**Kick-off: floor-mounted palletizing robot arm, four axes**

Food, drink and building-material plants need to stack boxes and sacks on pallets without people lifting them. We will build a four-axis palletizing arm for 160 kg, gripper included, with a reach of 3,159 mm from its swivel axis to the tool axis. Plan for 400 a year.

- The load stays level throughout, also when power fails.
- Some plants put the arm on a riser, so the tool face needs at least 2,700 mm of vertical travel.
- It swivels ±180°, and the tool turns at least ±300°.
- The three main axes reach 140°/s and the tool axis 305°/s, with a load inertia of up to 70 kg·m² about the tool axis.
- Repeatability is within 1 mm, in round-the-clock duty.
- Mass is under 1,900 kg. The body, arm aside, is under 1,400 mm wide, to pass plant doors.
- Protection is IP54; the halls are dusty.

**It must fit:**
- Existing floor plates with eight M20 anchors, at ±320/±270 mm and ±270/±320 mm from the swivel axis.
- Grippers to ISO 9409-1, 160 mm bolt circle, M12.
- Our separate 400 V cabinet, through two size-24 rectangular connectors.
- Five compressed-air lines with G3/8 ports, one signal cable and one fieldbus line, all carried from the foot to the end of the arm.

A collision must not let any axis run on freely, and whatever is damaged must be replaceable on site.

We have the usual machine builder's shop: milling, turning, sheet metal, welding, painting and assembly. Around us are suppliers of castings, forgings, extrusions, mouldings, gears, springs, rubber and standard drive parts.

The designer's answer:

## What the load asks of the joints

160 kg weighs 1.57 kN. I choose a shoulder 270 mm forward of the swivel axis and 880 mm up, a lower arm of 1,250 mm, an upper arm of 1,400 mm, and a tool axis 250 mm beyond the wrist pivot with its face 300 mm below it.

- **Reach.** With the arms opened to 170°, shoulder to wrist is 2,640 mm; 270 + 2,640 + 250 = 3,160 mm.
- **Height.** The top is 880 + 1,250 + 1,400 sin 15.5° − 300 = 2,204 mm. The lower arm leans forward by 85° at most, so the bottom is 880 + 1,250 × cos 85° − 1,400 − 300 = −711 mm. Travel is 2,915 mm.
- **Payload torque.** It is 1.57 × 1.25 = 2.0 kN·m on the lower arm and 1.57 × 1.40 = 2.2 kN·m on the upper arm.

## Keeping the load level, and the weight low

| Question | Chosen | Alternative | Why it loses |
|---|---|---|---|
| Level load | Two rods, each parallel to its arm, and a lever at the elbow | Driven wrist pitch | Must hold 1.57 × 0.25 = 0.39 kN·m all the time; a drive of the tool axis's size (31 kg) adds 0.42 kN·m to the upper arm |
| Upper arm drive | At the shoulder, through crank and link | At the elbow | Motor and reducer, 78 kg, add 0.96 kN·m to the lower arm |
| Lower arm balance | Springs | Counterweight | Matching 3.4 kN·m at 0.6 m takes about 580 kg |
| Swivel motor | Beside a hollow reducer | On the axis | Blocks the way for cables and hoses |

The rods hold the wrist level by geometry, so power failure doesn't tilt the load. Holding brakes stop the joints.

## Balancing two arms in two ways

The lower arm's balancer swings on trunnions behind the shoulder and pulls on a pin 160 mm from the shoulder axis. Two nested springs, with wires of 24 and 16 mm, give about 66 and 24 N/mm. At 90° forward, which only a crash reaches, they are pressed by 244 and 249 mm, so they pull 22 kN on a lever of 154 mm: 3.4 kN·m. The outer wire then sees about 670 MPa, in steel tempered to 1,500 MPa. That doesn't settle fatigue over the daily stroke, which must be worked out before release.

The arm's own mass adds an estimated 4 kN·m when it lies level, still to be weighed. The worst holding torque is then near 60° forward: 5.2 − 2.3 = 2.9 kN·m.

The upper arm has a solid steel counterweight on its crank. About 79 kg at 0.69 m gives 0.5 kN·m. With crank and link also behind the shoulder, I estimate 2.7 kN·m to hold.

## Drives

Efficiency is taken as 0.8, and main-axis torque is cut back to what the reducer bears.

| Axis | Ratio | Motor speed at full joint speed | Rated / peak at joint |
|---|---|---|---|
| Swivel | 35.61 × 84/25 = 119.6 | 2,792 rpm | 3,136 / 7,840 N·m |
| Lower and upper arm | 118.5 | 2,765 rpm | 3,136 / 7,840 N·m |
| Tool | 36.75 × 64/43 = 54.7 | 2,780 rpm | 503 / 1,256 N·m |

The motors run to 3,000 rpm. Three are alike, of 5.5 kW; the tool has one of 1.8 kW. At 70 kg·m² the tool axis accelerates at 1,256/70 = 18 rad/s² and reaches full speed in 0.3 s. At full reach the swivel turns an estimated 3,000 kg·m², so 7,840 N·m brings it to speed in about 0.9 s.

The reducers' own main bearings carry the swivel and both shoulder drives. The lower arm straddles the crank, and its second leg runs on a 220 mm ball bearing on the crank's hub. That bearing floats by 1 mm each way, because the reducers already locate both pieces.

## Link, pivots and the split upper arm

Crank and casing tail are both 460 mm long. The link's force is highest where crank and link stand only 15° from one line: 7.84/(0.46 × sin 15°) = 66 kN. Its 35 mm pins sit between two bearings and see 33 kN × 31 mm / 4,209 mm³ = 243 MPa, against a yield of 650 MPa in heat-treated 42CrMo4 of the collar's thickness; fatigue at the collar's corner is still to be calculated.

The linkage's pivots run on pairs of tapered roller bearings with shims for preload, since play here would show at the tool. At the elbow, two bolted stub shafts leave the axis free for the harness.

The upper arm is two castings, joined by ten M12 screws in rows 174 mm apart. Peak drive torque loads a row with 7.84/0.174 = 45 kN, against 5 × 38 = 190 kN of preload. The screws go 30 mm into the aluminium.

## Making 400 a year

Foundry patterns pay at this volume; dies for pieces this large don't. Castings get 1.3° of draft and 3 mm of stock on machined faces. Seats that share an axis are bored in one set-up or over a plug in the finished seat.

| Pieces | Material | Process |
|---|---|---|
| Base, turret, lower arm, crank, link, lever, motor mount and plates, balancer case, lid and rod eye | Ductile iron | Sand cast, milled |
| Elbow casing, forearm, wrist housing, two rods | Aluminium A356 | Sand cast, milled |
| Counterweight | Cast steel | Sand cast solid, milled |
| Pins, stub shafts, retainers | 42CrMo4 | Turned; fits ground |
| Bearing caps | Aluminium 6061-T6 | Turned |
| Spacers, sleeves, piston, guide tube, tool flange | C45 | Turned |
| Piston rod | Hardened shaft steel | Sawn, tapped, flats milled |
| Gears and pinions | 16MnCr5 | Turned, hobbed, hardened, ground |
| Balancer springs | Spring steel | Coiled, shot-peened |
| Covers, panels, bracket, stop lever | S235 | Laser-cut; bracket bent |
| Swivel dog | Wear steel, 450 HB | Laser-cut |
| Motor shroud | DC01 | Laser-cut, bent |
| Bearing shims | Stainless 304 | Laser-cut |
| Gaskets, dust ring, cable inserts | NBR | Laser-cut |
| Encoder battery board | FR4 | Etched, soldered |

Beyond the elbow, iron would weigh about 2.6 times as much as aluminium, and the shoulder drives would have to lift it. Motors, reducers, bearings, seals, buffers, clamps and connectors are bought.

## Cables through four joints

The harness rises through a 108 mm sleeve in the swivel reducer. Half a turn is spread over about 670 mm between clamps, or 270° per metre, so I specify cable rated for 360°. Nine lines continue through the hollow arms. They cross the elbow as one free bow in a sheath, clamped at both ends, so nothing slides over an edge. Slit rubber inserts let finished leads be laid in from the side.

## Stopping a runaway

A plain fixed stop would block the swivel before ±180°. The dog therefore swings a lever 30° aside and traps it against an iron post at 182°. The lever is mild steel and the dog is hard, so the lever yields and is renewed.

The lower arm meets polyurethane buffers 236 mm from the shoulder. Full drive torque presses them with 7,840/0.236 = 33 kN, or 17 MPa. The upper arm has rubber buffers for its upper limit and for both limits of the angle between the arms.

The lower arm's forward limit is 85°, for the sake of the rear rod, which keeps the load level and meets the lower arm's motor near 94°. The buffer begins 1.5° past the limit and is crushed flat after another 4.9°. From a limit of 90° that would be 96.4°, with the rod against the motor; from 85° it is 91.4°. There the rod's lower edge lies 340 × sin 23.6° − 26 = 110 mm from the shoulder axis, and the motor's flange reaches 92 mm. The 5° leave the greatest reach whole, which needs 84.7°, but cost 1,250 × sin 5° = 109 mm of vertical travel and about 60 mm of reach at floor level.

## Assembly and service

1. Build turret and swivel reducer together, lower them onto the base, then fit the motor mount with its idler and the motor with its pinion.
2. Hoist lower arm and crank in together; push in the shoulder reducers and add the motors.
3. Lay in the finished balancer, pin it, and bolt on the counterweight.
4. Fit elbow casing, link, forearm and wrist, then lever and rods.
5. Close panels and covers.

For service, screws in three M12 holes under the balancer's rear cover push the piston forward and take the springs' pull off the pins. The battery board comes out with its own cover.

## Check against the brief

| Target | Verdict |
|---|---|
| 160 kg | To be tested: holding torque is 2.9 of 3.136 kN·m by estimate |
| Reach 3,159 mm | Met: 3,160 mm |
| Vertical travel 2,700 mm | Met: 2,915 mm |
| Load level, also without power | Met by the linkage: its rods are as long as their arms, 1,250 and 1,400 mm |
| Swivel ±180°, tool ±300° | Met: ±180° and ±360°; with its stop, the tool keeps more than ±300° |
| 140 and 305°/s | Met: all motors below 3,000 rpm |
| 70 kg·m² | Met: 18 rad/s² |
| Repeatability 1 mm, continuous duty | To be tested, once the life of springs, pins, bearings and harness has been worked out |
| Under 1,900 kg | Not shown yet: 1,700 kg is an estimate without the missing pieces; add up the masses, then weigh the first arm |
| Body under 1,400 mm wide | Met: 2 × (195 + 145 + 290) = 1,260 mm |
| IP54 | Missed at the foot: a channel under the base, 170 × 6 mm, and the swivel sleeve's open top lead to the battery board and the sockets' backs, so the tunnel from drum to connector box needs a wall, sealed round the lines at their clamp. Missed at the wrist: the user socket's back stands in the open housing and must be potted. Elsewhere to be tested |
| Anchors, tool face, connectors, air and signal lines | Met: eight 22 mm holes at ±320/±270 and ±270/±320 mm; eleven M12 and a pin hole on 160 mm; two size-24 sockets; five G3/8 ports, signal socket and fieldbus gland at both ends |
| No axis runs on; damage replaceable on site | Missed at the upper arm's lower limit and on the tool axis; the other stops of both arms must change too; the swivel's is to be tested |

These weak spots remain:

- The upper arm's lower limit is held by the controller alone. By estimate, forearm and wrist housing touch about 1° past it. A buffered post on the turret, beside the lower arm, must catch the crank sooner; the limit then moves in, which costs some reach near the foot.
- The tool axis has no fixed stop; the controller alone ends its travel at ±360°. It needs a post on the wrist housing and a loose dog that the flange pushes round to it, so that travel ends between ±300° and ±360°.
- At full speed the lower arm's buffers crush solid, and the arm's own spring takes the rest. That blow must be worked out, and a soft steel piece behind each buffer must yield under it and be renewed, before arm or turret gives way.
- The upper arm's rubber buffers crush solid as well: the payload alone brings ½ × 160 × (1.4 × 2.44)² = 0.93 kJ, which over 20 mm means 47 kN, or 37 MPa. They need such steel pieces too.
- In a full-speed crash at the forward stop, the rear rod can still reach the lower arm's motor. Both must be inspected afterwards. Once the buffer is flat, steel piece and arm may together give only 236 × sin 2.6° = 11 mm, measured at the buffer, before rod and motor touch. The limit can't come in further without loss of reach, so the steel piece must be worked out within that.
- The lower arm's holding margin is thin and rests on estimated masses, so the first arm must be weighed and its holding torque measured.

The model that follows doesn't have the upper arm's post, the tool axis's stop, both arms' steel pieces and the base's sealed wall yet. I won't release the arm until all four are in.

design.py (build123d, millimetres) builds the pieces and their assembly, and ends with product, the parts list, where each made piece names the folder of its shop programs. Its other words: bodies: what moves as one, the first standing still; joins: how the copies of a body hold; joints: a tree, each at 0 in the pose drawn; stops: copies that meet at the end of a range; loops: pins that close a linkage; couples: gears, screws, belts and cables; followers: pushed along until they touch; springs: their two ends; cables: drawn only; order: each copy with the way it comes from, and how far; show: about six seconds of the product at work; stands: false if it is held, hung or bolted down; mounted: what a wall, door or bench holds; pushed: stays until it is moved on; bends: pressed aside as the other moves; yearly: how many are made in a year; spec: the ratings, loads, sizes and flows of such a product; drives: what moves each axis; tools: tool points with their payload; unit: two parts of one bought reducer or screw; tolerances: datums, sizes and fits that matter, by piece. Part 1 of 5:

FILE: design.py
"""Four-axis palletizing robot, 160 kg payload, 3159 mm reach."""

import math
from collections import defaultdict, namedtuple
from contextlib import contextmanager
from functools import cache

from build123d import *


# Pieces are drawn with X forward (or along their link), Y to the robot's left and Z up.
X, Y, Z = Vector(1, 0, 0), Vector(0, 1, 0), Vector(0, 0, 1)

# ---------------------------------------------------------------- axes and links
SHOULDER = (270, 880)
LOWER_ARM = 1250
UPPER_ARM = 1400
CRANK, CRANK_ANGLE = 460, 175
ANCHOR, ANCHOR_ANGLE = 340, 155
HORN, HORN_ANGLE = 560, 38
WRIST_OUT, WRIST_DOWN = 250, 300
TRUNNION = (-330, 865)
BALANCER_THROW = 160
LEAN, LIFT = -33, 1.5
S_RANGE, L_RANGE, U_RANGE, T_RANGE = (-180, 180), (-45, 85), (-120, 15.5), (-360, 360)  # past 94 forward, the rear rod meets the lower arm's motor

# ---------------------------------------------------------------- foundry and shop
DRAFT = 1.3
STOCK = 3
LEAD_IN = 1
SLIP = 0.03  # clearance of a pilot, off the shaft: h7 in a seat of H7; milled seats are gauged, and recut by the cutter's offset
PRESS, LIGHT_PRESS = 0.03, 0.02  # under a dowel or a needle bearing's outer ring, and a key; a shaft or bush in its seat has twice PRESS
RING_PRESS = 0.015  # under the one ring of a ball or tapered bearing that is pressed; the other slides in its seat
ZERO_PIN = 6  # each axis has two reamed holes that stand in line at its zero, for the mastering pin or gauge
PITCH = {3: 0.5, 4: 0.7, 5: 0.8, 6: 1, 8: 1.25, 10: 1.5, 12: 1.75, 16: 2, 20: 2.5}
TAP_DRILL = {3: 2.5, 4: 3.3, 5: 4.2, 6: 5, 8: 6.8, 10: 8.5, 12: 10.2, 16: 14, 20: 17.5}
CLEARANCE = {3: 3.4, 4: 4.5, 5: 5.5, 6: 6.6, 8: 9, 10: 11, 12: 13.5, 16: 17.5, 20: 22}
HEAD = {3: 5.5, 4: 7, 5: 8.5, 6: 10, 8: 13, 10: 16, 12: 18, 16: 24, 20: 30}  # ISO 4762
COUNTERBORE = {5: 10, 6: 11, 8: 15, 10: 18, 12: 20, 16: 26, 20: 33}
DIAMOND_PINS = {"8x24": (8, 24, 13), "10x30": (10, 30, 15)}  # across, long, round shank; each stands beside a dowel of its size
TOOLING_HOLE = 6.8  # takes a fixture screw while the casting is milled

Round = namedtuple("Round", "u v r")


def pilot_d(seat):
    return seat - SLIP


def polar(r, angle, centre=(0, 0)):
    return (centre[0] + r * math.cos(math.radians(angle)), centre[1] + r * math.sin(math.radians(angle)))


def ring(pcd, count, start=0):
    return [polar(pcd / 2, start + 360 * k / count) for k in range(count)]


def clusters(pcd, each, step, start=0):
    """Three groups of holes, between a reducer's three eccentric shafts."""
    return [polar(pcd / 2, start + 120 * group + step * (k - (each - 1) / 2)) for group in range(3) for k in range(each)]


def corners(w, h):
    return [(u * w / 2, v * h / 2) for u, v in ((1, 1), (-1, 1), (-1, -1), (1, -1))]


# ---------------------------------------------------------------- bearings and pivots
Taper = namedtuple("Taper", "bore outer width cup lip cage collar")  # lip, cage: the bores of what bears on a cup's back face (Da) and front face (Db)
SMALL = Taper(35, 62, 18, 14, 56, 59, 42)  # ISO 355 32007
MEDIUM = Taper(50, 80, 20, 15.5, 72, 77, 60)  # ISO 355 32010
LARGE = Taper(60, 95, 23, 17.5, 86, 91, 72)  # ISO 355 32012
GAP = 3  # between two links at a pivot
SHIM = 0.5  # sets each pair's preload; picked from 0.2 to 0.8 by the pivot's turning torque
PIN_RETAINER, SHAFT_RETAINER, IDLER_RETAINER, SHIM_RING = 7, 8, 6, (20, 28)
SHIM_SPIGOT, SEAL_STOP = 1.5, 2.5  # on a pin's end, centring its shim ring; the shoulder under a seal
SET_SCREW = (10, 16)  # locks a pin that slides into its eye
BOSS_D, BOSS_LONG = 110, 80
CAP_THICK, CAP_SPIGOT, CAP_SCREWS = 8, 22, ring(92, 4, 45)
ROD_EYE, ROD_PIN_D, ROD_SEAT, ROD_SPACER = 40, 30, 10, 16
HUB_D, HUB_Y, HUB_LONG, HUB_SEAT, HUB_SPACER = 130, 193, 84, 11, 12
HUB_CAP_D, HUB_CAP_SCREWS = 118, ring(102, 4, 45)
LINK_Y, LINK_THICK, FORK_EAR, FORK_GAP, LINK_SPACER = -95, 48, 48, 2, 10
FORK_HALF = LINK_THICK / 2 + FORK_GAP + FORK_EAR
ELBOW_D, ELBOW_HALF, ELBOW_BEARING_Y, CASING_HALF = 170, 180, 122, 100
ELBOW_PILOT, ELBOW_SEAT, ELBOW_RELIEF, ELBOW_SCREWS = 90, 15, (60, 3), ring(36, 4, 45)  # each half of the shaft is bolted into a blind seat, relieved in its middle
ELBOW_PORT = Vector(LOWER_ARM + ELBOW_D / 2, 153, 0)  # greases the left ear's bearing, through the lever pin's pilot
GREASE_BORE = TAP_DRILL[6]
ELBOW_CAP_THICK, ELBOW_CROWN, ELBOW_CAP_SCREWS = 10, (124, 6), ring(148, 4, 45)
TRUNNION_D, TRUNNION_FLANGE, TRUNNION_EAR, TRUNNION_SEAT, TRUNNION_SCREWS = 130, 10, 35, 29, ring(108, 3, 90)
TRUNNION_CROWN = (80, 6)
REAR_ROD_Y, FRONT_ROD_Y = 365, 173
ROD_OFFSET = ROD_EYE / 2 + GAP  # from a rod's middle to the face of its boss

# ---------------------------------------------------------------- motors
Motor = namedtuple("Motor", "square flange pilot pilot_long pcd screw shaft shaft_long key long cap socket")
MAIN_MOTOR = Motor(180, 18, 114.3, 3, 200, 12, 35, 79, (10, 8, 56), 290, 100, 212)  # 180 frame, 5.5 kW; key DIN 6885
WRIST_MOTOR = Motor(130, 12, 110, 5, 145, 8, 24, 58, (8, 7, 36), 205, 84, 92)  # 130 frame, 1.8 kW; key DIN 6885

# ---------------------------------------------------------------- base
PLATE_HALF, PLATE_THICK, BASE_PARTING = 360, 38, 12
PLATE_SIDE = [(360, 50, 15), (318, 95, 30), (318, 190, 60), (360, 265, 30), (360, 360, 32), (255, 360, 30), (150, 298, 60),
              (0, 338, 330), (-150, 298, 60), (-255, 360, 30), (-360, 360, 32)]
ANCHOR_HOLES = corners(640, 540) + corners(540, 640)  # for M20 anchor bolts
EYE_BOLT_HOLES, PLATE_TOOLING, LOCATING_HOLES, DRAIN_HOLES = corners(500, 530), corners(570, 460), [(220, -300), (-220, -300)], corners(200, 510)
DRUM_D, DECK_Z = 490, 182
DRUM_WALL, DECK_THICK = 20, 35
BOX_REAR, BOX_FRONT, BOX_HALF, BOX_TOP, TUNNEL_TOP, BOX_WALL = -505, -385, 120, 315, 150, 12
PANEL_Z, PANEL_SIZE, PANEL_OPENING, PANEL_THICK = 160, (224, 280), (180, 236), 4
PANEL_SCREWS = corners(204, 260) + [(102, 0), (-102, 0)]
STOP_PIVOT, STOP_HUB, STOP_ARM, STOP_HALF, STOP_PAD = (-478, 0), 48, 98, 16, 36
STOP_SWING, STOP_OVERTRAVEL = 30, 2  # the lever lies flat on its post, with the dog flat on it, this far past the swivel's range
STOP_POST, STOP_ANVIL, STOP_POST_HIGH = (34, 90, 66), 62, 36  # along the swung lever: the post's ends and its back, and where its bare iron face starts
STOP_BUFFER, STOP_BUFFER_AT, STOP_CRUSH = (20, 15, 6), 48, 4  # across, high, stud; it stands proud of the iron by STOP_CRUSH
BOX_COLUMN, BASE_ZERO_Z, SKIRT_ZERO_Z = (-420, 120, 270), 165, 255
STOP_SCREW, STOP_PLAY = (16, 30), 0.5  # the lever's shoulder screw, sunk in the box's top
STOP_SEAT_D, STOP_SEAT_Z = 26, 18.5  # the spot face under its head, milled from the lever's underside whatever the plate's thickness
SOCKETS_AT, SOCKET_CUTOUT, SOCKET_SCREWS = [(-64, 46), (6, 46)], (35, 112), corners(32, 130)  # size 24B bulkhead housings
SOCKET_LEVERS = (57, 160)  # over a housing's two locking levers
PANEL_PORTS, PANEL_USER = [(56 + 19 * (k % 2), 100 - 29 * k) for k in range(6)], (66, -92)  # the fieldbus gland, then five air ports
AIR_THREAD = (16.662, 1.337)  # ISO 228 G3/8
PORT_HOLE, USER_HOLE, USER_SCREWS = 20.5, 38.5, corners(35, 35)  # M20 bulkheads; MIL-DTL-5015 shell size 24
BOARD_AT, BOARD_SIZE, BOARD_SCREWS, BOARD_THICK, STANDOFF = (-26, -84), (100, 56), corners(90, 46), 1.6, (4.2, 10)
BATTERY_COVER, BATTERY_WINDOW, BATTERY_SCREWS = (132, 80), (104, 60), corners(119, 56)
EARTH_STUD, EARTH_SCREW, LUG_THICK, LUG_LONG, LUG_WIRE, TOOTHED_THICK = (-36, -36), (BOX_FRONT - 18, -70, 200), 1.2, 24, 3.5, 0.7

# ---------------------------------------------------------------- swivel drive
S_FLANGE_D, S_FLANGE_Z, S_SEAT_Z, S_PILOT_D, S_PILOT_LONG, S_TOP_Z = 435, 197, 232, 364, 18, 283
S_CARRIER_D, S_BORE, S_SPIGOT_D = 330, 138, 170
S_CASE_SCREWS, S_CARRIER_SCREWS = ring(400, 16, 11.25), clusters(224, 3, 28)
S_RATIO, S_MODULE, S_TEETH = 35.61, 3, (84, 44, 25)  # centre gear, idler, pinion
S_GEAR_Z, S_GEAR_WIDE, S_GEAR_SCREWS, S_HEADING = 303, 30, ring(168, 6), -108
S_IDLER = polar(S_MODULE * (S_TEETH[0] + S_TEETH[1]) / 2, S_HEADING)
S_PINION = polar(S_MODULE * (S_TEETH[1] + S_TEETH[2]) / 2, S_HEADING, S_IDLER)
S_BEARING, S_BEARING_Z, S_SLEEVE = (140, 175, 18), 338, (108, 120)  # 61828
IDLER_BEARING, IDLER_FLANGE, IDLER_SCREWS = (25, 52, 15), (70, 8), ring(52, 3)  # 6205
PINION_BEARING, PINION_BEARING_Z, PINION_SEAT_Z = (55, 90, 18), 374, 396  # 6011, which takes the tooth load off the motor's shaft; above the grease, so sealed and greased for life
GEAR_FLOAT = 0.5  # over the outer ring of a centre gear's bearing
GEAR_CASE_Z, MOUNT_FOOT, S_MOTOR_Z = 372, 20, 472
GEAR_POCKET = [Round(*S_IDLER, 75), Round(*S_PINION, 47)]
MOUNT_SEAL = [Round(u, v, r + 4.5) for u, v, r in GEAR_POCKET]
MOUNT_SCREWS = [polar(92, S_HEADING + way * a, S_IDLER) for way in (1, -1) for a in (88, 115, 142)]
MOUNT_DOWELS, MOUNT_TOOLING = ([polar(92, S_HEADING + way * a, S_IDLER) for way in (1, -1)] for a in (102, 128))
# Grease goes in at each reducer's output end, passes through it, and leaves at the plug beside the motor.
S_GREASE_INLET, S_GREASE_VENT = (Vector(*polar(S_FLANGE_D / 2, 135), 207), Vector(polar(1, 135))), (Vector(S_PINION[0], S_PINION[1] - 58, 350), -Y)
SHROUD_HALF, SHROUD_THICK, SHROUD_OUT, SHROUD_IN, SHROUD_HIGH, SHROUD_CORNER = 98, 1.5, 112, 80, 400, 12
SHROUD_PLAY, SHROUD_FOOT, SHROUD_SCREWS, SHROUD_Z = 0.1, 12, (-40, 40), S_MOTOR_Z - 25
FAN_SIZE, FAN_DEEP, FAN_AT, FAN_SCREWS, FAN_PLUG = 150, 38, (-10, 116), corners(126, 126), 40

# ---------------------------------------------------------------- turret
SKIRT_D, RIM_D, RIM_Z, RIM_TOP, FLOOR_Z = 482, 720, 283, 315, 320
BODY_R, BODY_WALL, FLARE_Z, FLARE_ANGLE, LIP_Z = 302, 22, 450, 34, 690
LEFT_CHEEK, RIGHT_CHEEK, CHEEK_D, CHEEK_REAR = (217, 303), (-322, -200), 396, 75
STOP_RING, STOP_RING_D, STOP_HOLES = (-275, -245), 510, [polar(230, a, SHOULDER) for a in range(-15, 151, 15)]
TROUGH_Y, TROUGH_Z, TROUGH_R, TROUGH_WALL, TROUGH_REAR = 152, 750, 161, 20, -450
TROUGH_BOSSES, RIM_PADS = [(-215, 704), (-215, 628), (10, 635)], [(62, 118), (-75, -48)]
LEFT_WINDOW = [(92, 668, 18), (92, 525, 18), (155, 525, 25), (208, 600, 25), (208, 668, 18)]
RIGHT_WINDOW = [(128, 655, 18), (128, 525, 18), (172, 525, 25), (240, 600, 25), (240, 655, 18)]
DOG_SCREWS, DOG_PAD, DOG_THICK, DOG_LAND = [polar(338, a) for a in (-30, -10, 10, 30)], 3, 20, (73, 88)  # its land, along the swung lever
DOG_SEAT, DOG_DOWEL, DOG_DOWELS = (320, RIM_D / 2 - 3, 38), (20, 50), [polar(338, a) for a in (-20, 20)]  # the pad's radii and half angle; two dowels take the blow
CHEEK_BOSSES, LUG_POCKET = [polar(205, a, SHOULDER) for a in (-22, 52, 128)], [(484, 752, 8), (442, 760, 6), (404, 676, 4)]
LUG_BACKS = [[(360, 618), (522, 748)], [(85, 905), (50, 965)]]  # of the front and the rear buffer's lug, from its toe outward
RIM_TOOLING = [polar(338, a) for a in (196, 208, 220, 232)]
BUFFER, OVERTRAVEL = (50, 20, 10), 1.5  # across, high, stud; of polyurethane, which the drive's whole torque loads with 17 MPa
BUFFER_R, BUFFER_HIGH = BUFFER[0] / 2, BUFFER[1]
ARMS_APART, U_BUFFER, U_OVERTRAVEL = (20, 170), (40, 20, 8), 1  # the controller's limits between the two arms; the upper arm's buffers lie just past its limits
EAR_BUFFER_Y, CRANK_HEEL = -44, (345, 123)  # the crank's inner ear, and the pad on its heel that meets the turret's buffer
ARM_DOG, ARM_DOG_R, ARM_DOG_HALF, ARM_DOG_Y = -8, 236, 45, -185  # its bearing from the arm's line, radius, half width, place
ARM_ZERO = (266, -4)  # on the lower arm: a pin passes the turret's lug into the dog when the arm is upright

# ---------------------------------------------------------------- shoulder drives, along the axis from the output face
OUTPUT_Y = 195
RV_CARRIER_D, RV_SPIGOT_D, RV_PILOT_D, RV_FLANGE_D = 236, 130, 276, 325
RV_SEAT, RV_BACK, RV_LONG, RV_PILOT_LONG, RV_RATIO = 67, 97, 107, 22, 118.5
RV_CASE_SCREWS, RV_CARRIER_SCREWS = ring(300, 16, 11.25), clusters(176, 3, 28)
MOTOR_PLATE_D, MOTOR_PLATE_THICK, MOTOR_BOSS_D, MOTOR_FACE, RECESS_D = 335, 18, 250, 145, 346
GREASE_PORTS, MOTOR_PLATE_TOOLING, MOTOR_PLATE_RIB = ring(216, 2, 90), ring(300, 2), (24, 162, 136)

# ---------------------------------------------------------------- lower arm (Z is its rear): x, y0, y1, z0, z1
LOWER_ROWS = [(0, -146, 170, -156, 125), (130, -146, 176, -148, 82), (260, -146, 164, -140, 42), (480, -137, 137, -140, 35), (880, -135, 135, -140, 35),
              (1010, -158, 158, -138, 35), (1130, -174, 174, -112, 38), (1250, -174, 174, -78, 70)]
LOWER_WALL, FOOT_D, FOOT_ROOM_D, RIGHT_LEG, LEFT_LEG = 13, 322, 270, (-148, -112), (50, 140)
FORK_ROOT, FORK_INNER, FORK_WALL, SCOOP_START = 1000, 122, 34, 760
ARM_WINDOW, WINDOW_BEAD = (860, 44), (36, 20)  # the harness's way out: its start and half width; the width and height of the bead round it
CRANK_BEARING, CRANK_FLOAT, CRANK_COVER_SCREWS = (220, 270, 24), 1, ring(298, 6)  # 61844; its outer ring floats, as the reducers locate arm and crank
ARM_HATCH_X, ARM_HATCH_Z, ARM_HATCH = 620, 41, (190, 130)
ARM_NOTCH, ARM_BUFFER = [(925, 8, 10), (1035, 8, 10), (1045, 100, 5), (915, 100, 5)], (972, -118, 15)
CRANK_ROOM = 285  # how far up the arm's rear is open for the crank
ARM_TOOLING, ARM_TOOLING_Y = [(470, 10), (720, 10)], 142  # bosses for the fixture's screws
EYE_WIDE, EYE_D, EYE_SHANK, EYE_BEARING, EYE_EAR = 36, 80, 85, (35, 55, 36), 100  # NA6907
EYE_SLOT, EYE_PAD_D, EYE_GAP, STUD_LOCK = 46, 46, 40, -67  # the cored slot, and the milled gap between its two pads; the set screw on the rod's stud
EYE_CORBEL = [(EYE_EAR - STOCK, 150), (EYE_EAR - STOCK, 96, 20), (150, 56), (150, 150)]  # carries the inner ear on the left leg, under the slot
EYE_FACE, EYE_SHIM, EYE_LOCK = EYE_EAR - STOCK, (35, 45, 1.5), (0, 114, BALANCER_THROW + 38)  # the inner ear's face and set screw; shims beside the inner ring

# ---------------------------------------------------------------- crank, counterweight and curved link
CRANK_WEB, CRANK_HOLE, CRANK_TOOLING = (-108, -52), 50, [(x, z) for x in (175, 245) for z in (40, 72)]
WEIGHT_X, WEIGHT_FLANGE, WEIGHT_FOOT, WEIGHT_SCREWS, WEIGHT_DOWEL = 625, 32, (-265, 190), corners(130, 110), 65
WEIGHT_OUTLINE, WEIGHT_SPAN, WEIGHT_PARTING = [(628, 10, 34), (764, 16, 40), (746, 262, 50), (628, 290, 34)], (-480, -130), -160
LINK_EYE = 52
LINK_OUTLINE = [Round(0, 0, LINK_EYE), (150, 12, 150), (290, 100, 160), (835, 100, 90), (915, 45, 70), (1010, 42, 110), (1130, -28, 150), Round(LOWER_ARM, 0, LINK_EYE),
                (985, 240, 280), (265, 240, 280)]
LINK_HOLE, LINK_TOOLING = (945, 102), [(330, 215), (625, 215), (920, 215)]
LINK_LOCKS = [(0, 135), (LOWER_ARM, 0)]  # the pins' set screws: their eye, and their bearing from the link's line

# ---------------------------------------------------------------- upper arm, from the elbow: x, y0, y1, z0, z1
TAIL = polar(CRANK, CRANK_ANGLE)
CASING_ROWS = [(-458, -166, -24, -10, 90), (-360, -166, -24, 2, 124), (-290, -163, 30, 12, 148), (-190, -128, 94, 26, 180), (-120, -100, 97, 24, 190),
               (90, -97, 97, 2, 190), (250, -97, 97, 2, 190)]
CASING_PARTING, UPPER_WALL, SPLIT_X, SPLIT_THICK, SPLIT_Z, SPLIT_SIZE = -60, 12, 270, 22, 96, (196, 204)
SPLIT_SCREWS = [(y, z) for z in (-87, 87) for y in (-72, -36, 0, 36, 72)]
SPLIT_DOWELS = [(-80, 55), (80, -55)]
SPLIT_FLANGE, SPLIT_SCREW = 46, 55  # the screws go 2.5 diameters into the aluminium
ELBOW_LUG, ELBOW_ZERO_Y, TAIL_PAD = (20, 94, 124), -120, (56, 44)  # the lug's half width, foot and top: its pin enters the lower arm's ear when the arms are square
CASING_SLOT, CASING_HUB_D, CASING_TIE = (-205, 88, 40), 132, (30, 112, -10, 46)  # the harness's way between the two hubs: its ends and its half width; the beam that ties them
CASING_PAD = (40, 78, 78, 138)  # on the right side, between lug and hatch
CASING_HATCH_AT, CASING_HATCH, CASING_TOOLING = (165, 95), (150, 130), [(-95, 110), (60, 155)]
FOREARM_ROWS = [(280, -90, 90, 28, 166), (480, -87, 87, 26, 160), (1110, -70, 70, -38, 92), (1320, -108, 108, -57, 73), (1400, -108, 108, -62, 64)]
FOREARM_HALF, FOREARM_END_D, FOREARM_SLOT, FOREARM_PORTS, FOREARM_TOOLING = 112, 134, 55, [(440, 14), (1255, -62)], [(400, 128), (1080, 58)]
FOREARM_RIBS, RIB_THICK = [[(285, 17), (600, 17), (600, 34), (285, 34)], [(285, 180), (296, 180), (350, 160), (285, 160)]], 9  # under it and on it, between the flange's screws
PORT_TAPS, BELLY_AT, BELLY_TAPS = corners(80, 76), (880, 0, -38), corners(130, 64)  # for the user's fittings

# ---------------------------------------------------------------- levelling linkage
REAR_PIN, FRONT_PIN = polar(ANCHOR, ANCHOR_ANGLE), polar(HORN, HORN_ANGLE)
ANCHOR_AT = polar(ANCHOR, ANCHOR_ANGLE, SHOULDER)
LEVER_WEB, LEVER_BAR, LEVER_DIP, LEVER_TOOLING = (206, 230), 40, 2.2, [(-90, 130), (250, 240)]
LEVER_LAND, LEVER_LUG = (385, 530, -46, -20), (355, 400, 2, 14)  # along the horn: the step on its lower edge, and the lug on its inner face
ROD_WIDE, FRONT_ROD_HIGH, REAR_ROD_HIGH, ROD_EYE_D = 49, 60, 54, 76
ROD_RELIEF = (ROD_EYE / 2 - 2, 85)  # at a rod's foot: its inner side, from its middle, and how far along
REAR_ROD_RELIEF = (15, 440)  # passes the motor plate and its grease plug when the lower arm lies forward

# ---------------------------------------------------------------- wrist, from its pivot
WRIST_EAR, WRIST_SIDE, WRIST_WALL, WRIST_DECK, WRIST_PIN_TURNS = 150, 146, 18, -120, {1: 0, -1: 180}
WRIST_OUTLINE = [Round(0, 0, 62), (116, -196, 30), (386, -196, 26), (386, 2, 60), (462, 108, 60), (462, 225, 120), Round(*FRONT_PIN, 50), (345, 280, 90), (70, 62, 70)]
WRIST_SLOPE = [(-175, WRIST_DECK), (-112, WRIST_DECK), (82, 285)]
WRIST_NECK, WRIST_NECK_THICK = [(-32, -36, 8), (120, -186, 20), (205, -186, 10), (205, -100, 10), (142, -100, 70), (48, 38, 8)], 30  # the right ear
WRIST_BACK, WRIST_HAUNCH, WRIST_THROAT = [(30, -60), (124, -178)], 50, (200, 26)  # the rear wall's inside, its fillet to the right ear, and its filleted end round the forearm
WRIST_HATCH_AT, WRIST_HATCH, WRIST_TAPS = (306, 115), (60, 84), [(x, z) for x in (120, 142, 164) for z in (0, 22)]
WRIST_PAD_X, WRIST_PAD_AT, WRIST_PAD, WRIST_DRAINS = 466, (92, 165), (76, 70), [(345, -100), (160, -100)]
WRIST_BOSS = (394, 0, -75)  # on the front wall, tapped for the user's fittings
T_FLANGE_D, T_SEAT_Z, T_FLANGE_Z, T_PILOT_D, T_TOP_Z, T_OUTPUT_Z = 236, -215, -269, 190, -180, -274
T_CARRIER_D, T_BORE, T_SPIGOT_D, T_CASE_SCREWS, T_CARRIER_SCREWS = 170, 73, 90, ring(218, 32, 5.625), clusters(126, 4, 20)
T_RATIO, T_MODULE, T_TEETH = 36.75, 2, (64, 43)
T_GEAR_Z, T_GEAR_WIDE, T_GEAR_SCREWS, T_MOTOR_Z = -166, 20, ring(94, 6), -70
T_PINION = (WRIST_OUT, -T_MODULE * sum(T_TEETH) / 2)
T_BEARING, T_BEARING_Z, T_SLEEVE = (75, 95, 10), -143, (50, 60)  # 61815
TOOL_D, TOOL_REGISTER, TOOL_HOLES = 198, 100, ring(160, 12, 180)  # ISO 9409-1-160-11-M12
T_GREASE_INLET, T_GREASE_VENT = (Vector(-T_FLANGE_D / 2 - 6, 0, -255), -X), (Vector(WRIST_OUT, T_PINION[1] - 62, -118), -Y)  # the inlet lies in a rib of the reducer's case
WRIST_ZERO_Z = -206
OUTLET_Y, OUTLET_AT, OUTLET_SIZE = 62, (290, 40), (130, 190)
OUTLET_PORTS, OUTLET_USER = [(-22 + 44 * (k % 2), -66 + 17 * k) for k in range(6)], (0, 62)

# ---------------------------------------------------------------- balancer, from its trunnions
CAN_D, CAN_WALL, CAN_REAR, CAN_FRONT, CAN_MOUTH, CAN_HALF = 300, 12, -223, 290, 234, 158
LID_D, LID_THICK, LID_PILOT, LID_NOSE, LID_SCREWS = 284, 18, 8, 50, ring(262, 8, 22.5)
LID_VENTS, LID_RECESS_D = ring(98, 4, 45), 116
CAN_COVER_SCREWS, PISTON_D, PISTON_THICK, PISTON_ROD = ring(112, 3, 90), 224, 20, (40, 530)
Spring = namedtuple("Spring", "wire outer coils free")
OUTER_SPRING, INNER_SPRING = Spring(24, 216, 7, 520), Spring(16, 150, 11, 520)
SPRING_GRADE = "51CrV4 to EN 10089, peeled bar, hardened and tempered to 1500 MPa"
SPRING_STEP, ROD_SEAT_DEEP = 5, 4  # on the piston: the inner spring's seat and the rod's
ROD_FLATS, STUD = (36, 15), (20, 60)  # across and long, for the spanner; the stud that joins rod and eye
JACK_HOLES = ring(112, 3, 30)  # under the cover: three M12 x 70 in them push the piston forward, and take the springs' pull off the pins
LID_RIB = 6  # stands between the two springs and centres both
GUIDE_D, GUIDE_FIT, GUIDE_SPAN, GUIDE_BUSH = 64, 56, (-230, 41), (44, 40)  # the tube in the lid, and its two bushes
GUIDE_MOUTH, FRONT_BUSH_Z = 45, -60  # the front bush lies behind the lid, clear of the length that the press fit closes

# ---------------------------------------------------------------- covers and gears
COVER_THICK, BEARING_COVER_THICK, DUST_RING_THICK, BACKLASH = 3, 4, 3, 0.15

# ---------------------------------------------------------------- harness
CLAMP_BORE, CLAMP_REACH, CLAMP_WALL, FORK_CLAMP_WALL, ENCODER_PLUG = 56, 56, 18, 33, 46
TRUNK_BORE, TRUNK_REACH, BASE_REACH, BASE_CLAMP, INSERT_THICK = 90, 72, 60, (-325, 0, TUNNEL_TOP - BOX_WALL), 8
TRUNK_START, TRUNK_BOW = -365, [(-270, 0), (-130, 95)]  # 60 of slack in the base; the swivel's twist spreads over 670 between the clamps, 270 degrees a metre
BRACKET_Z, BRACKET_SIZE, BRACKET_HOLE, BRACKET_SCREWS = GEAR_CASE_Z - 1, (34, 60, 42), 27, [(22, 20), (22, -20)]
INSERT_SLIT, CLAMP_HALF, SHEATH_GRIP = 0.3, 10, 20
BEND = 3.2  # the least radius of a line that lies still, in diameters
# At the elbow the bundle is one free bow, 600 long, through the axis. It slides nowhere, and bends to 125 in a pallet cycle, 90 with the arms folded.
BOW_R, BOW_CORNERS = 130, [(1100, 0, 20), (1285, 0, 20)]
POWER_D, WRIST_POWER_D, ENCODER_D, FAN_D, USER_D, BUS_D, AIR_D, EARTH_D = 16, 12, 8, 6, 12, 14, 10, 4
BUNDLE_PITCH, TRUNK_R, TRUNK_Z, SHEATH_D = 13.5, 35, BASE_CLAMP[2] - BASE_REACH, CLAMP_BORE
# Each line's diameter and its place in the swivel sleeve: the arm's square bundle, and the turret's lines round it.
ARM_LINES = {name: (d, (u * BUNDLE_PITCH, v * BUNDLE_PITCH)) for name, d, u, v in (
    ("bus", BUS_D, 0, 0), ("air 1", AIR_D, 1, 1), ("air 2", AIR_D, 1, 0), ("air 3", AIR_D, 0, 1), ("air 4", AIR_D, -1, 0), ("air 5", AIR_D, -1, -1),
    ("user", USER_D, -1, 1), ("T power", WRIST_POWER_D, 1, -1), ("T encoder", ENCODER_D, 0, -1))}
TURRET_LINES = {name: (d, polar(TRUNK_R, angle)) for name, d, angle in (
    ("S power", POWER_D, -45), ("U power", POWER_D, -90), ("L power", POWER_D, 90), ("fan", FAN_D, -155),
    ("S encoder", ENCODER_D, -125), ("U encoder", ENCODER_D, -10), ("L encoder", ENCODER_D, 45))}
BATTERY_PLUG, CELLS_AT = (-38, 0), [(-16, 11), (-16, -11)]
HOLDER_HOLES, HOLDER_HOLE_D = [(2.75, 6), (49.23, -6)], 2.64  # AA holder Keystone 2460
ARM_CLAMP, FORK_CLAMP, CASING_CLAMP, FOREARM_CLAMP = (ARM_HATCH_X, 6, ARM_HATCH_Z), (860, 0, 6), (205, 0, 175), (1255, 0, 63)

# ---------------------------------------------------------------- seals and screws
# The pivots' seals have their lips outward: new grease passes from the plug through the bearing, and lifts the lip to leave, so no pressure builds up.
SEALS = [(42, 56, 7), (42, 62, 7), (60, 72, 8), (60, 80, 8), (72, 95, 10), (120, 150, 12), (40, 56, 7)]
O_RINGS = [(78, 3), (118, 3), (124, 3), (140, 3), (150, 3), (185, 3), (205, 3), (271, 3), (356, 5)]
CORD, GROOVE_WIDE, GROOVE_DEEP = 3, 4, 2.3  # an O-ring in a face is squeezed by 23 %
MOTOR_RINGS, CARRIER_RINGS, SLEEVE_RINGS, SLEEVE_PLAY = {"Main": 124, "Wrist": 118}, (140, 205), {"Swivel": 150, "Wrist": 78}, 0.2
GASKET_THICK, GASKET_FITTED = 2, 1.6
WASHER = (13, 24, 2.5)  # ISO 7089 M12, under the screws of the aluminium flange
PAINTED_SCREWS = [(6, 12), (6, 16), (6, 20), (8, 25), (8, 30), (8, 45), (10, 25), (12, SPLIT_SCREW), (12, 70)]


# ================================================================ modelling features
SIDE, PLAN, FRONT = Plane.XZ, Plane.XY, Plane.YZ  # outlines in (x, z), (x, y) and (y, z)
Cut = namedtuple("Cut", "kind at out size depth more")
MACHINING = []  # the machined features of the piece last built, in order
CHIPS = []  # what they take off


def on(at, out=Z, turn=0):
    """A place whose z axis points along out."""
    out = Vector(out).normalized()
    across = Y if abs(out.X) > 0.99 else X - out * out.X
    return Plane(Vector(at), x_dir=across, z_dir=out).location * Rot(0, 0, turn)


def side(point, y):
    return Vector(point[0], y, point[1])


def spots(points, at, out, turn=0):
    """A hole pattern laid on the face at `at`."""
    return [(on(at, out, turn) * Pos(*p)).position for p in points]


def wrapped(nodes):
    """The circles (centre, signed radius) that an outline runs round, and its normals between them."""
    if sum(a[0] * b[1] - a[1] * b[0] for a, b in zip(nodes, nodes[1:] + nodes[:1])) < 0:
        nodes = nodes[::-1]
    radius = [n.r if isinstance(n, Round) else 0 for n in nodes]
    normals, circles = [], []
    for k, node in enumerate(nodes):
        after = (k + 1) % len(nodes)
        run = Vector(nodes[after][:2]) - Vector(node[:2])
        normals.append(Vector(polar(1, math.degrees(math.atan2(run.Y, run.X) - math.acos((radius[k] - radius[after]) / run.length)))))
    for k, node in enumerate(nodes):
        before, after = normals[k - 1], normals[k]
        if isinstance(node, Round):
            circles.append((Vector(node[:2]), node.r))
        else:
            r = math.copysign(node[2] if len(node) > 2 else 0, before.cross(after).Z)
            circles.append((Vector(node[:2]) - (before + after) * (r / (1 + before.dot(after))), r))
    return circles, normals


def outline(nodes, inset=0):
    """A sketch through corners (u, v, fillet) and round circles Round(u, v, r)."""
    with BuildSketch() as sketch:
        if len(nodes) == 1:
            with Locations(nodes[0][:2]):
                Circle(nodes[0].r - inset)
        else:
            circles, normals = wrapped(list(nodes))
            with BuildLine():
                for k, (centre, r) in enumerate(circles):
                    before, after = normals[k - 1], normals[k]
                    next_centre, next_r = circles[(k + 1) % len(circles)]
                    if r:
                        TangentArc(centre + before * (r - inset), centre + after * (r - inset), tangent=Z.cross(before))
                    Line(centre + after * (r - inset), next_centre + after * (next_r - inset))
            make_face()
    face = sketch.face()
    return face if face.normal_at().Z > 0 else -face


def slab(view, nodes, a, b, edge=0, parting=None, inset=0):
    """An outline extruded from a to b, with rounded edges, and with draft away from the parting if one is given."""
    way = -1 if view is SIDE else 1
    (low, high), profile = sorted((way * a, way * b)), outline(nodes, inset)
    widest = low if parting is None else min(max(way * parting, low), high)
    with BuildPart() as part:
        for end in (low, high):
            if end != widest:
                half = Solid.extrude(profile, Z * (high - low)) if parting is None else Solid.extrude_taper(profile, Z * abs(end - widest), DRAFT)
                add(Pos(0, 0, widest) * (half if end > widest else half.mirror(Plane.XY)))
        ends = [part.faces().sort_by(Axis.Z)[k] for k, end in ((0, low), (-1, high)) if parting is None or end != widest]
        if edge:
            fillet([e for f in ends for e in f.edges()], edge)
    return view.location * part.part


def drum(view, centre, d, a, b, edge=0, parting=None):
    return slab(view, [Round(*centre, d / 2)], a, b, edge, parting)


def box(u0, u1, v0, v1, r=0):
    """The corners of a rectangle, for outline and slab."""
    return [(u0, v0, r), (u1, v0, r), (u1, v1, r), (u0, v1, r)]


def around(centre, size, r=0):
    return box(centre[0] - size[0] / 2, centre[0] + size[0] / 2, centre[1] - size[1] / 2, centre[1] + size[1] / 2, r)


def shifted(points, centre):
    return [(u + centre[0], v + centre[1]) for u, v in points]


def block(x0, x1, y0, y1, z0, z1):
    return Solid.make_box(x1 - x0, y1 - y0, z1 - z0, Plane((x0, y0, z0)))


def section(nodes):
    """An outline for a loft: its round corners are cubic curves."""
    (circles, normals), edges = wrapped(nodes), []
    for k, (centre, r) in enumerate(circles):
        before, after, (next_centre, next_r) = normals[k - 1], normals[k], circles[(k + 1) % len(circles)]
        a, b, handle = centre + before * r, centre + after * r, 4 / 3 * r * math.tan(math.radians(before.get_angle(after)) / 4)
        if r:
            edges.append(Edge.make_bezier(a, a + Z.cross(before) * handle, b - Z.cross(after) * handle, b))
        edges.append(Edge.make_line(b, next_centre + after * next_r))
    return Wire(edges)


def hull(rows, corner, wall=0, parting=0, blend=40):
    """A box section with round corners, lofted along X through rows (x, y0, y1, z0, z1); with wall, the room inside it."""
    def straight(x):
        a, b = next((pair for pair in zip(rows, rows[1:]) if x <= pair[1][0]), rows[-2:])
        return [u + (v - u) * (x - a[0]) / (b[0] - a[0]) for u, v in zip(a[1:], b[1:])]

    count, sections = round((rows[-1][0] - rows[0][0]) / blend) + 3, []
    for k in range(count + 1):
        x = rows[0][0] + (rows[-1][0] - rows[0][0]) * k / count
        y0, y1, z0, z1 = (sum(v) / 9 + way * wall for v, way in zip(zip(*(straight(x + blend * n / 4) for n in range(-4, 5))), (1, -1, 1, -1)))
        lean, r = math.tan(math.radians(DRAFT + 0.2)), max(corner - wall, 5)
        right, left = (parting - y0) * lean, (y1 - parting) * lean
        nodes = [(parting, z0), (y1, z0 + left, r), (y1, z1 - left, r), (parting, z1), (y0, z1 - right, r), (y0, z0 + right, r)]
        sections.append(FRONT.offset(x).location * section(nodes))
    return Solid.make_loft(sections)


def spun(profile):
    """A solid of revolution about Z through (r, z) or (r, z, chamfer)."""
    points = []
    for k, (r, z, *c) in enumerate(profile):
        here = Vector(r, z)
        near = [Vector(profile[n % len(profile)][:2]) for n in (k - 1, k + 1)]
        points += [here + (p - here).normalized() * c[0] for p in near] if c else [here]
    with BuildPart() as part:
        with BuildSketch(SIDE):
            with BuildLine():
                Polyline(*points, close=True)
            make_face()
        revolve(axis=Axis.Z)
    part.part.profile = [(p.X, p.Y) for p in points]
    return part.part


def tube(inner, outer, z0, z1, chamfer=0):
    c = (chamfer,) if chamfer else ()
    return [(inner / 2, z0, *c), (outer / 2, z0, *c), (outer / 2, z1, *c), (inner / 2, z1, *c)]


def turned(profile):
    """Feature: the blank as it comes off the lathe."""
    blank = spun(profile)
    MACHINING.append(Cut("turn", Vector(), Z, 0, 0, blank.profile))
    add(blank)


@contextmanager
def machining():
    """The machined features inside it are taken off the casting together."""
    CHIPS.append([])
    yield
    cut(*CHIPS.pop())


def machined(kind, places, out, size, depth, tool, **more):
    MACHINING.extend(Cut(kind, Vector(p), Vector(out), size, depth, more) for p in places)
    chips = [on(p, out) * tool for p in places]
    if CHIPS:
        CHIPS[-1] += chips
    else:
        cut(*chips)


def face(at, out, size):
    """Feature: a flat face, round (d) or oblong (w, h)."""
    nodes = box(-size[0] / 2, size[0] / 2, -size[1] / 2, size[1] / 2) if isinstance(size, tuple) else [Round(0, 0, size / 2)]
    machined("face", [at], out, size, STOCK, slab(PLAN, nodes, 0, STOCK + 1))


def bore(at, out, d, depth, through=False, lead=LEAD_IN):
    """Feature: a round seat with a lead-in."""
    floor = -depth - through
    mouth_edge = [(d / 2, -lead), (d / 2 + lead, 0)] if lead else [(d / 2, 0)]
    machined("bore", [at], out, d, -floor, spun([(0, floor), (d / 2, floor), *mouth_edge, (0, 0)]), through=through, lead=lead)


def mouth(at, out, d):
    """Feature: the lead-in at the far end of a seat that is bored through."""
    machined("mouth", [at], out, d, LEAD_IN, spun([(0, -2 * LEAD_IN), (d / 2 - LEAD_IN, -2 * LEAD_IN), (d / 2 + LEAD_IN, 0), (0, 0)]))


def inner_faces(at, out, d, gap, hole):
    """Feature: the two faces of a slot, spot-faced through the hole that crosses it; at lies in the slot's middle."""
    machined("inner faces", [at], out, d, gap, drum(PLAN, (0, 0), d, -gap / 2, gap / 2), hole=hole)


def rim_face(at, inner, outer, angle):
    """Feature: a seat on top of a rim that something overhangs, to this angle on each side of +X."""
    machined("rim face", [at], Z, (inner, outer), STOCK, rim_pad(inner - 3, outer + 3, -angle - 1, angle + 1, 0, STOCK + 1), angle=angle)


def rim_pad(inner, outer, a, b, z0, z1):
    return spun(tube(2 * inner, 2 * outer, z0, z1)) & slab(PLAN, [(0, 0), polar(2 * outer, a), polar(2 * outer, b)], z0 - 1, z1 + 1)


def spigot(at, out, d, outer, depth):
    """Feature: a round seat that stands out, cleared to outer."""
    machined("spigot", [at], out, d, depth, spun([(d / 2, -depth), (outer / 2, -depth), (outer / 2, 0), (d / 2 - LEAD_IN, 0), (d / 2, -LEAD_IN)]), outer=outer)


def drilled(places, out, d, depth, kind="drill"):
    """Feature: holes of a twist drill ("drill"), a flat drill ("flat") or a reamer ("ream")."""
    point = 0 if kind == "flat" else 0.3 * d
    machined(kind, places, out, d, depth, spun([(0, -depth - point), (d / 2, -depth), (d / 2, STOCK), (0, STOCK)]))


def tapped(places, out, m, depth):
    """Feature: tapped holes, drilled three pitches deeper."""
    r, floor = TAP_DRILL[m] / 2, -depth - 3 * PITCH[m]
    machined("tap", places, out, m, depth, spun([(0, floor - 0.6 * r), (r, floor), (r, -depth), (m / 2, -depth), (m / 2, STOCK), (0, STOCK)]))


def groove(at, out, nodes):
    """Feature: the groove of an O-ring in a face, along an outline."""
    outer, inner = (slab(PLAN, nodes, -GROOVE_DEEP, 1, inset=way * GROOVE_WIDE / 2) for way in (-1, 1))
    machined("groove", [at], out, GROOVE_WIDE, GROOVE_DEEP, outer - inner, line=outline(nodes).outer_wire())


def counterbored(places, out, m, seat, depth):
    drilled(places, out, CLEARANCE[m], depth)
    drilled(places, out, COUNTERBORE[m], seat, "flat")


def zero_hole(at, out, depth):
    """Feature: a hole for the mastering pin."""
    drilled([at], out, ZERO_PIN, depth, "ream")


def cut(*tools):
    add(list(tools), mode=Mode.SUBTRACT)


# ================================================================ castings
def pivot_seat(point, y, way, bearing=SMALL, long=BOSS_LONG, seat=ROD_SEAT, d=BOSS_D, screws=CAP_SCREWS):
    """Feature: the boss of an overhung pivot, whose open face lies at y and whose cap lies toward way."""
    at, out, lip = side(point, y + way * long), Y * way, seat + bearing.width - bearing.cup
    face(at, out, d + 6)
    bore(at, out, bearing.outer, long - lip)
    bore(at - out * (long - lip), out, bearing.cage, lip - seat - 0.5, lead=0)
    bore(at - out * (long - seat - 0.5), out, bearing.lip, seat + 0.5 - SEAL_STOP)
    tapped(spots(screws, at, out), out, 6, 15)


def pivot_core(point, a, b, d):
    return drum(SIDE, point, d - 2 * STOCK, min(a, b) - 25, max(a, b) + 25)


def seat_core(point, y, way, bearing=SMALL, long=BOSS_LONG):
    """The core of an overhung pivot; what it leaves at the open face is the seal's shoulder."""
    return pivot_core(point, y, y + way * long, bearing.lip)


def fork_seats(point):
    """Feature: the two ears that take an end of the curved link."""
    for way in (1, -1):
        at, out = side(point, LINK_Y + way * FORK_HALF), Y * way
        face(at, out, BOSS_D + 8)
        bore(at, out, SMALL.outer, FORK_EAR, through=True)
        tapped(spots(CAP_SCREWS, at, out), out, 6, 15)


def trunnion_ear(at, out, turn=0):
    """Feature: the ear that carries a flanged pin."""
    face(at, out, TRUNNION_D + 10)
    bore(at, out, MEDIUM.collar, TRUNNION_EAR, through=True)
    tapped(spots(TRUNNION_SCREWS, at, out, turn), out, 8, 24)


def trunnion_seat(at, out, d):
    """Feature: the seat of the bearing that runs on a flanged pin."""
    face(at, out, d)
    bore(at, out, MEDIUM.outer, TRUNNION_SEAT)


def output_seat(at, out):
    """Feature: the face that a shoulder reducer's carrier is bolted to."""
    face(at, out, FOOT_D - 30)
    bore(at, out, RV_SPIGOT_D, 8)
    tapped(spots(RV_CARRIER_SCREWS, at, out), out, 16, 33)


def grease_port(at, out):
    """Feature: a spot-faced port for a plug."""
    drilled([at + out * 2], out, 20, 2, "flat")
    tapped([at], out, 12, 22)


def motor_seat(size, motor, at, depth):
    """Feature: the O-ring groove and screw holes of a motor that stands along Z."""
    groove(at, Z, [Round(0, 0, (MOTOR_RINGS[size] + CORD) / 2)])
    tapped(spots(ring(motor.pcd, 4, 45), at, Z), Z, motor.screw, depth)


def clamp_seat(at, wall=CLAMP_WALL):
    """Feature: the hole through the top wall for a harness clamp's screw."""
    drilled([Vector(at) + Z * wall], Z, CLEARANCE[8], wall + 1)


def clamp_pad(at, wall=CLAMP_WALL):
    return drum(PLAN, at[:2], 26, at[2], at[2] + wall)

def hatch_screws(size):
    return corners(size[0] - 22, size[1] - 22)


def on_lever(along, across, way=1):
    """A point beside the stop lever as it lies on one of its posts."""
    u, v = polar(across, STOP_SWING + 90, polar(along, STOP_SWING, STOP_PIVOT))
    return u, way * v


def lever_buffer_seat(way):
    """The middle of a post's set-back face, and the way that it looks."""
    return Vector(*on_lever(STOP_BUFFER_AT, STOP_HALF + STOP_BUFFER[1] - STOP_CRUSH, way), BOX_TOP + DOG_THICK / 2), Vector(polar(1, way * (STOP_SWING - 90)))


@cache
def base_casting():
    r, top, foot = DRUM_D / 2, DECK_Z + STOCK, PLATE_THICK
    (column_x, column_d, column_top), (near, far, back), seat = BOX_COLUMN, STOP_POST, STOP_HALF + STOP_BUFFER[1] - STOP_CRUSH
    post = [(near, seat, 3), (STOP_ANVIL, seat, 2), (STOP_ANVIL, STOP_HALF, 2), (far, STOP_HALF, 2), (far, back, 8), (near, back, 8)]
    plate = PLATE_SIDE + [(u, -v, fillet_r) for u, v, fillet_r in PLATE_SIDE[::-1]]
    with BuildPart() as base:
        add(slab(PLAN, plate, -STOCK, foot, 3, BASE_PARTING))
        add(spun([(0, 20), (316, 20), (316, foot), (312, foot + 6), (303, foot + 6), (299, foot - 1), (r + 16, foot - 1), (r + 6, foot + 4), (r + 2, foot + 14), (r - 1, top), (0, top)]))
        add(slab(PLAN, box(BOX_REAR, -150, -BOX_HALF, BOX_HALF, 14), BASE_PARTING, TUNNEL_TOP, 8, BASE_PARTING))
        add(slab(PLAN, box(BOX_REAR + 1, BOX_FRONT, 1 - BOX_HALF, BOX_HALF - 1, 14), BASE_PARTING + 20, BOX_TOP - STOCK, 2, BASE_PARTING))
        add(drum(PLAN, STOP_PIVOT, STOP_PAD, BOX_TOP - 10, BOX_TOP + STOCK))
        add(drum(PLAN, (column_x, 0), column_d, TUNNEL_TOP - 10, column_top, 8))
        add(slab(FRONT, box(-PANEL_SIZE[0] / 2, PANEL_SIZE[0] / 2, PANEL_Z - PANEL_SIZE[1] / 2, PANEL_Z + PANEL_SIZE[1] / 2, 8), BOX_REAR - 2 - STOCK, BOX_REAR + 22))
        for way in (1, -1):
            add(slab(PLAN, [(*on_lever(u, v, way), corner) for u, v, corner in post], BOX_TOP - 10, BOX_TOP + STOP_POST_HIGH))
        inner = BOX_HALF - BOX_WALL - 6
        cut(drum(PLAN, (0, 0), DRUM_D - 2 * DRUM_WALL, -20, DECK_Z - DECK_THICK, 10),
            slab(SIDE, [(-100, 24, 9), (-100, TUNNEL_TOP - BOX_WALL, 9), (BOX_FRONT - 18, TUNNEL_TOP - BOX_WALL, 20), (BOX_FRONT - 18, BOX_TOP - 28, 9),
                        (BOX_REAR + 20, BOX_TOP - 28, 9), (BOX_REAR + 20, 24, 9)], -inner, inner, 6))
        cut(slab(FRONT, around((0, PANEL_Z), PANEL_OPENING, 14), BOX_REAR - 20, BOX_REAR + 40),
            drum(PLAN, (column_x, 0), column_d - 32, 100, column_top - 16, 8), drum(PLAN, (0, 0), S_SLEEVE[1], 100, top + 10), slab(SIDE, box(-85, 85, -20, 6, 5), -400, 400))
        cut(*(drum(PLAN, p, 38, -20, 60) for p in DRAIN_HOLES), *(drum(PLAN, p, 24, -20, 6) for p in PLATE_TOOLING))
    return base.part


def make_base():
    with BuildPart() as base, machining():
        add(base_casting())
        for way in (1, -1):
            face((way * (PLATE_HALF + 82) / 2, 0, 0), -Z, (PLATE_HALF - 74, 2 * PLATE_HALF + 4))
        face((0, 0, DECK_Z), Z, DRUM_D + 6)
        bore((0, 0, DECK_Z), Z, S_SPIGOT_D, 12)
        face((*STOP_PIVOT, BOX_TOP), Z, STOP_PAD + 4)
        face((BOX_REAR - 2, 0, PANEL_Z), -X, (PANEL_SIZE[0] + 6, PANEL_SIZE[1] + 6))
        counterbored([(*p, DECK_Z - DECK_THICK) for p in S_CARRIER_SCREWS], -Z, 16, 2, DECK_THICK + 1)
        for holes, d in ((ANCHOR_HOLES, 22), (LOCATING_HOLES, 20), (PLATE_TOOLING, 10)):
            drilled([(*p, PLATE_THICK) for p in holes], Z, d, PLATE_THICK + 1)
        tapped([(*p, PLATE_THICK) for p in EYE_BOLT_HOLES], Z, 16, PLATE_THICK + 4)
        tapped(spots(PANEL_SCREWS, (BOX_REAR - 2, 0, PANEL_Z), -X), -X, 6, 12)
        drilled([(*STOP_PIVOT, BOX_TOP)], Z, STOP_SCREW[0], STOP_SCREW[1] - STOP_SEAT_Z - STOP_PLAY, "flat")
        tapped([(*STOP_PIVOT, BOX_TOP)], Z, 12, 32)
        tapped([EARTH_SCREW], -X, 6, 10)
        drilled([Vector(BASE_CLAMP) + Z * BOX_WALL], Z, CLEARANCE[8], BOX_WALL + 1)
        zero_hole((0, -DRUM_D / 2, BASE_ZERO_Z), -Y, 15)
        for way in (1, -1):
            seat, out = lever_buffer_seat(way)
            tapped([seat], out, STOP_BUFFER[2], 16)
    return base.part


def stop_angles():
    """Where the arm's dog stands, about the shoulder, at its two buffers."""
    return 90 + ARM_DOG - L_RANGE[1] - OVERTRAVEL, 90 + ARM_DOG - L_RANGE[0] + OVERTRAVEL


def buffer_seats():
    """The middle of each lug's face, and the way that it looks."""
    return [(side(polar(ARM_DOG_HALF + BUFFER_HIGH, a - 90 * way, polar(ARM_DOG_R, a, SHOULDER)), ARM_DOG_Y), side(polar(1, a + 90 * way), 0)) for a, way in zip(stop_angles(), (1, -1))]


def heel_buffer_seat():
    """On the turret, under the crank's heel as the upper arm rises past its range; and the way that it looks."""
    angle, (along, across) = CRANK_ANGLE + U_RANGE[1] + U_OVERTRAVEL, CRANK_HEEL
    return side(polar(across + U_BUFFER[1], angle + 90, polar(along, angle, SHOULDER)), EAR_BUFFER_Y), side(polar(1, angle - 90), 0)


@cache
def turret_shell():
    """The flared body that carries the two cheeks."""
    def flared(wall):
        r = BODY_R - wall
        cone = spun([(0, RIM_TOP - 15), (r, RIM_TOP - 15), (r, FLARE_Z + wall / 3), (r + 650 * math.tan(math.radians(FLARE_ANGLE)), FLARE_Z + 650 + wall / 3), (0, FLARE_Z + 650 + wall / 3)])
        profile = [(CHEEK_REAR, 200, 40), (BODY_R + 3, 200, 40), (BODY_R + 3, FLARE_Z, 60), Round(*SHOULDER, CHEEK_D / 2 - 3)]
        with BuildPart() as body:
            add(cone.fillet(80, cone.edges().filter_by(GeomType.CIRCLE).filter_by_position(Axis.Z, FLARE_Z - 1, FLARE_Z + 20)))
            add(slab(SIDE, profile, -LEFT_CHEEK[1] - 2 + 1.4 * wall, LEFT_CHEEK[1] - 2 - 1.4 * wall, 8, inset=wall), mode=Mode.INTERSECT)
        return body.part

    with BuildPart() as shell:
        add(flared(0))
        add(drum(PLAN, (0, 0), 2 * BODY_R - 1, RIM_TOP - 15, 720) & block(-400, CHEEK_REAR + 30, -400, 400, 0, 800))
        cut(flared(BODY_WALL))
        cut(drum(PLAN, (0, 0), 2 * (BODY_R - BODY_WALL) - 1, 250, 800) & block(-400, CHEEK_REAR + 60, RIGHT_CHEEK[1], 400, 0, 900))
        cut(block(-400, CHEEK_REAR - 1, -400, -50, 0, 900))
        cut(slab(FRONT, [(-165, LIP_Z, 10), (175, LIP_Z, 10), (LEFT_CHEEK[0] + 2, 790, 40), (LEFT_CHEEK[0] + 2, 1200),
                         (RIGHT_CHEEK[1] - 2, 1200), (RIGHT_CHEEK[1] - 2, LIP_Z + 30), (-165, LIP_Z + 30)], 20, 600))
    return shell.part


@cache
def turret_trough():
    """The cradle of the balancer, with the bracket of the rear rod's anchor."""
    r, wall_y = TROUGH_R + TROUGH_WALL, TROUGH_Y + TROUGH_R + TROUGH_WALL
    y0, y1 = REAR_ROD_Y + ROD_OFFSET, REAR_ROD_Y + ROD_OFFSET + BOSS_LONG
    with BuildPart() as trough:
        add(slab(FRONT, [Round(TROUGH_Y, TROUGH_Z, r), (wall_y, 1000), (TROUGH_Y - r, 1000)], -520, CHEEK_REAR - 5))
        add(slab(SIDE, [(100, 500), (100, 905), (-270, 905, 60), Round(*TRUNNION, 64), (TROUGH_REAR, 800, 90), (TROUGH_REAR, 640, 110), (-360, 540)], -100, 400), mode=Mode.INTERSECT)
        add(slab(FRONT, [(TROUGH_Y - r, 760), (-50, 700, 30), (-50, RIM_TOP - 10), (-26, RIM_TOP - 10), (-26, 640), (20, 700)], -295, -135))
        add(slab(SIDE, [(-285, FLARE_Z - 30, 10), (-490, 640, 14), (-480, 690, 14), (-285, 760, 10)], -48, -14, 5))
        cut(slab(SIDE, [(-322, 515, 12), (-445, 632, 12), (-322, 632, 12)], -60, -34))
        cut(slab(SIDE, [(200, 700), (-258, 700, 30), (-258, 1000), (200, 1000)], -100, TROUGH_Y), block(0, 200, TROUGH_Y - 1, TROUGH_Y + 50, 700, 1000))
        add(slab(PLAN, box(-58, CHEEK_REAR + 8, wall_y - 50, wall_y + 1, 12), RIM_TOP - 10, 900))
        add(slab(PLAN, box(30, CHEEK_REAR + 25, LEFT_CHEEK[0] + 30, wall_y - 12, 8), 720, 900))
        for way in (1, -1):
            add(drum(SIDE, TRUNNION, TRUNNION_D + 4, TROUGH_Y + way * (TROUGH_R + 1), TROUGH_Y + way * (TROUGH_R + TRUNNION_EAR + STOCK), 2))
        for point in TROUGH_BOSSES:
            add(drum(SIDE, point, 40, TROUGH_Y + 100, wall_y + 10, 4))
        add(slab(PLAN, [(52, wall_y - 10, 5), (52, y1 - 4, 12), (-110, y1 - 4, 30), (-275, wall_y - 10, 5)], 760, 878, 4)
            & slab(FRONT, [(wall_y - 15, 770), (y1, 858), (y1, 900), (wall_y - 15, 900)], -300, 100))
        cut(slab(PLAN, box(-140, 28, wall_y + 2, y0 - 2, 14), 835, 900, 6))
        add(slab(SIDE, [(-100, 862, 8), (50, 862, 8), (46, 960, 60), Round(*ANCHOR_AT, BOSS_D / 2 - 4)], y0 + 2, y1 - 6, 6))
        cut(slab(SIDE, box(-66, 26, 880, 958, 14), y1 - 40, y1 + 10, 6))
        add(drum(SIDE, ANCHOR_AT, BOSS_D, y0, y1 + STOCK, 2))
    return trough.part
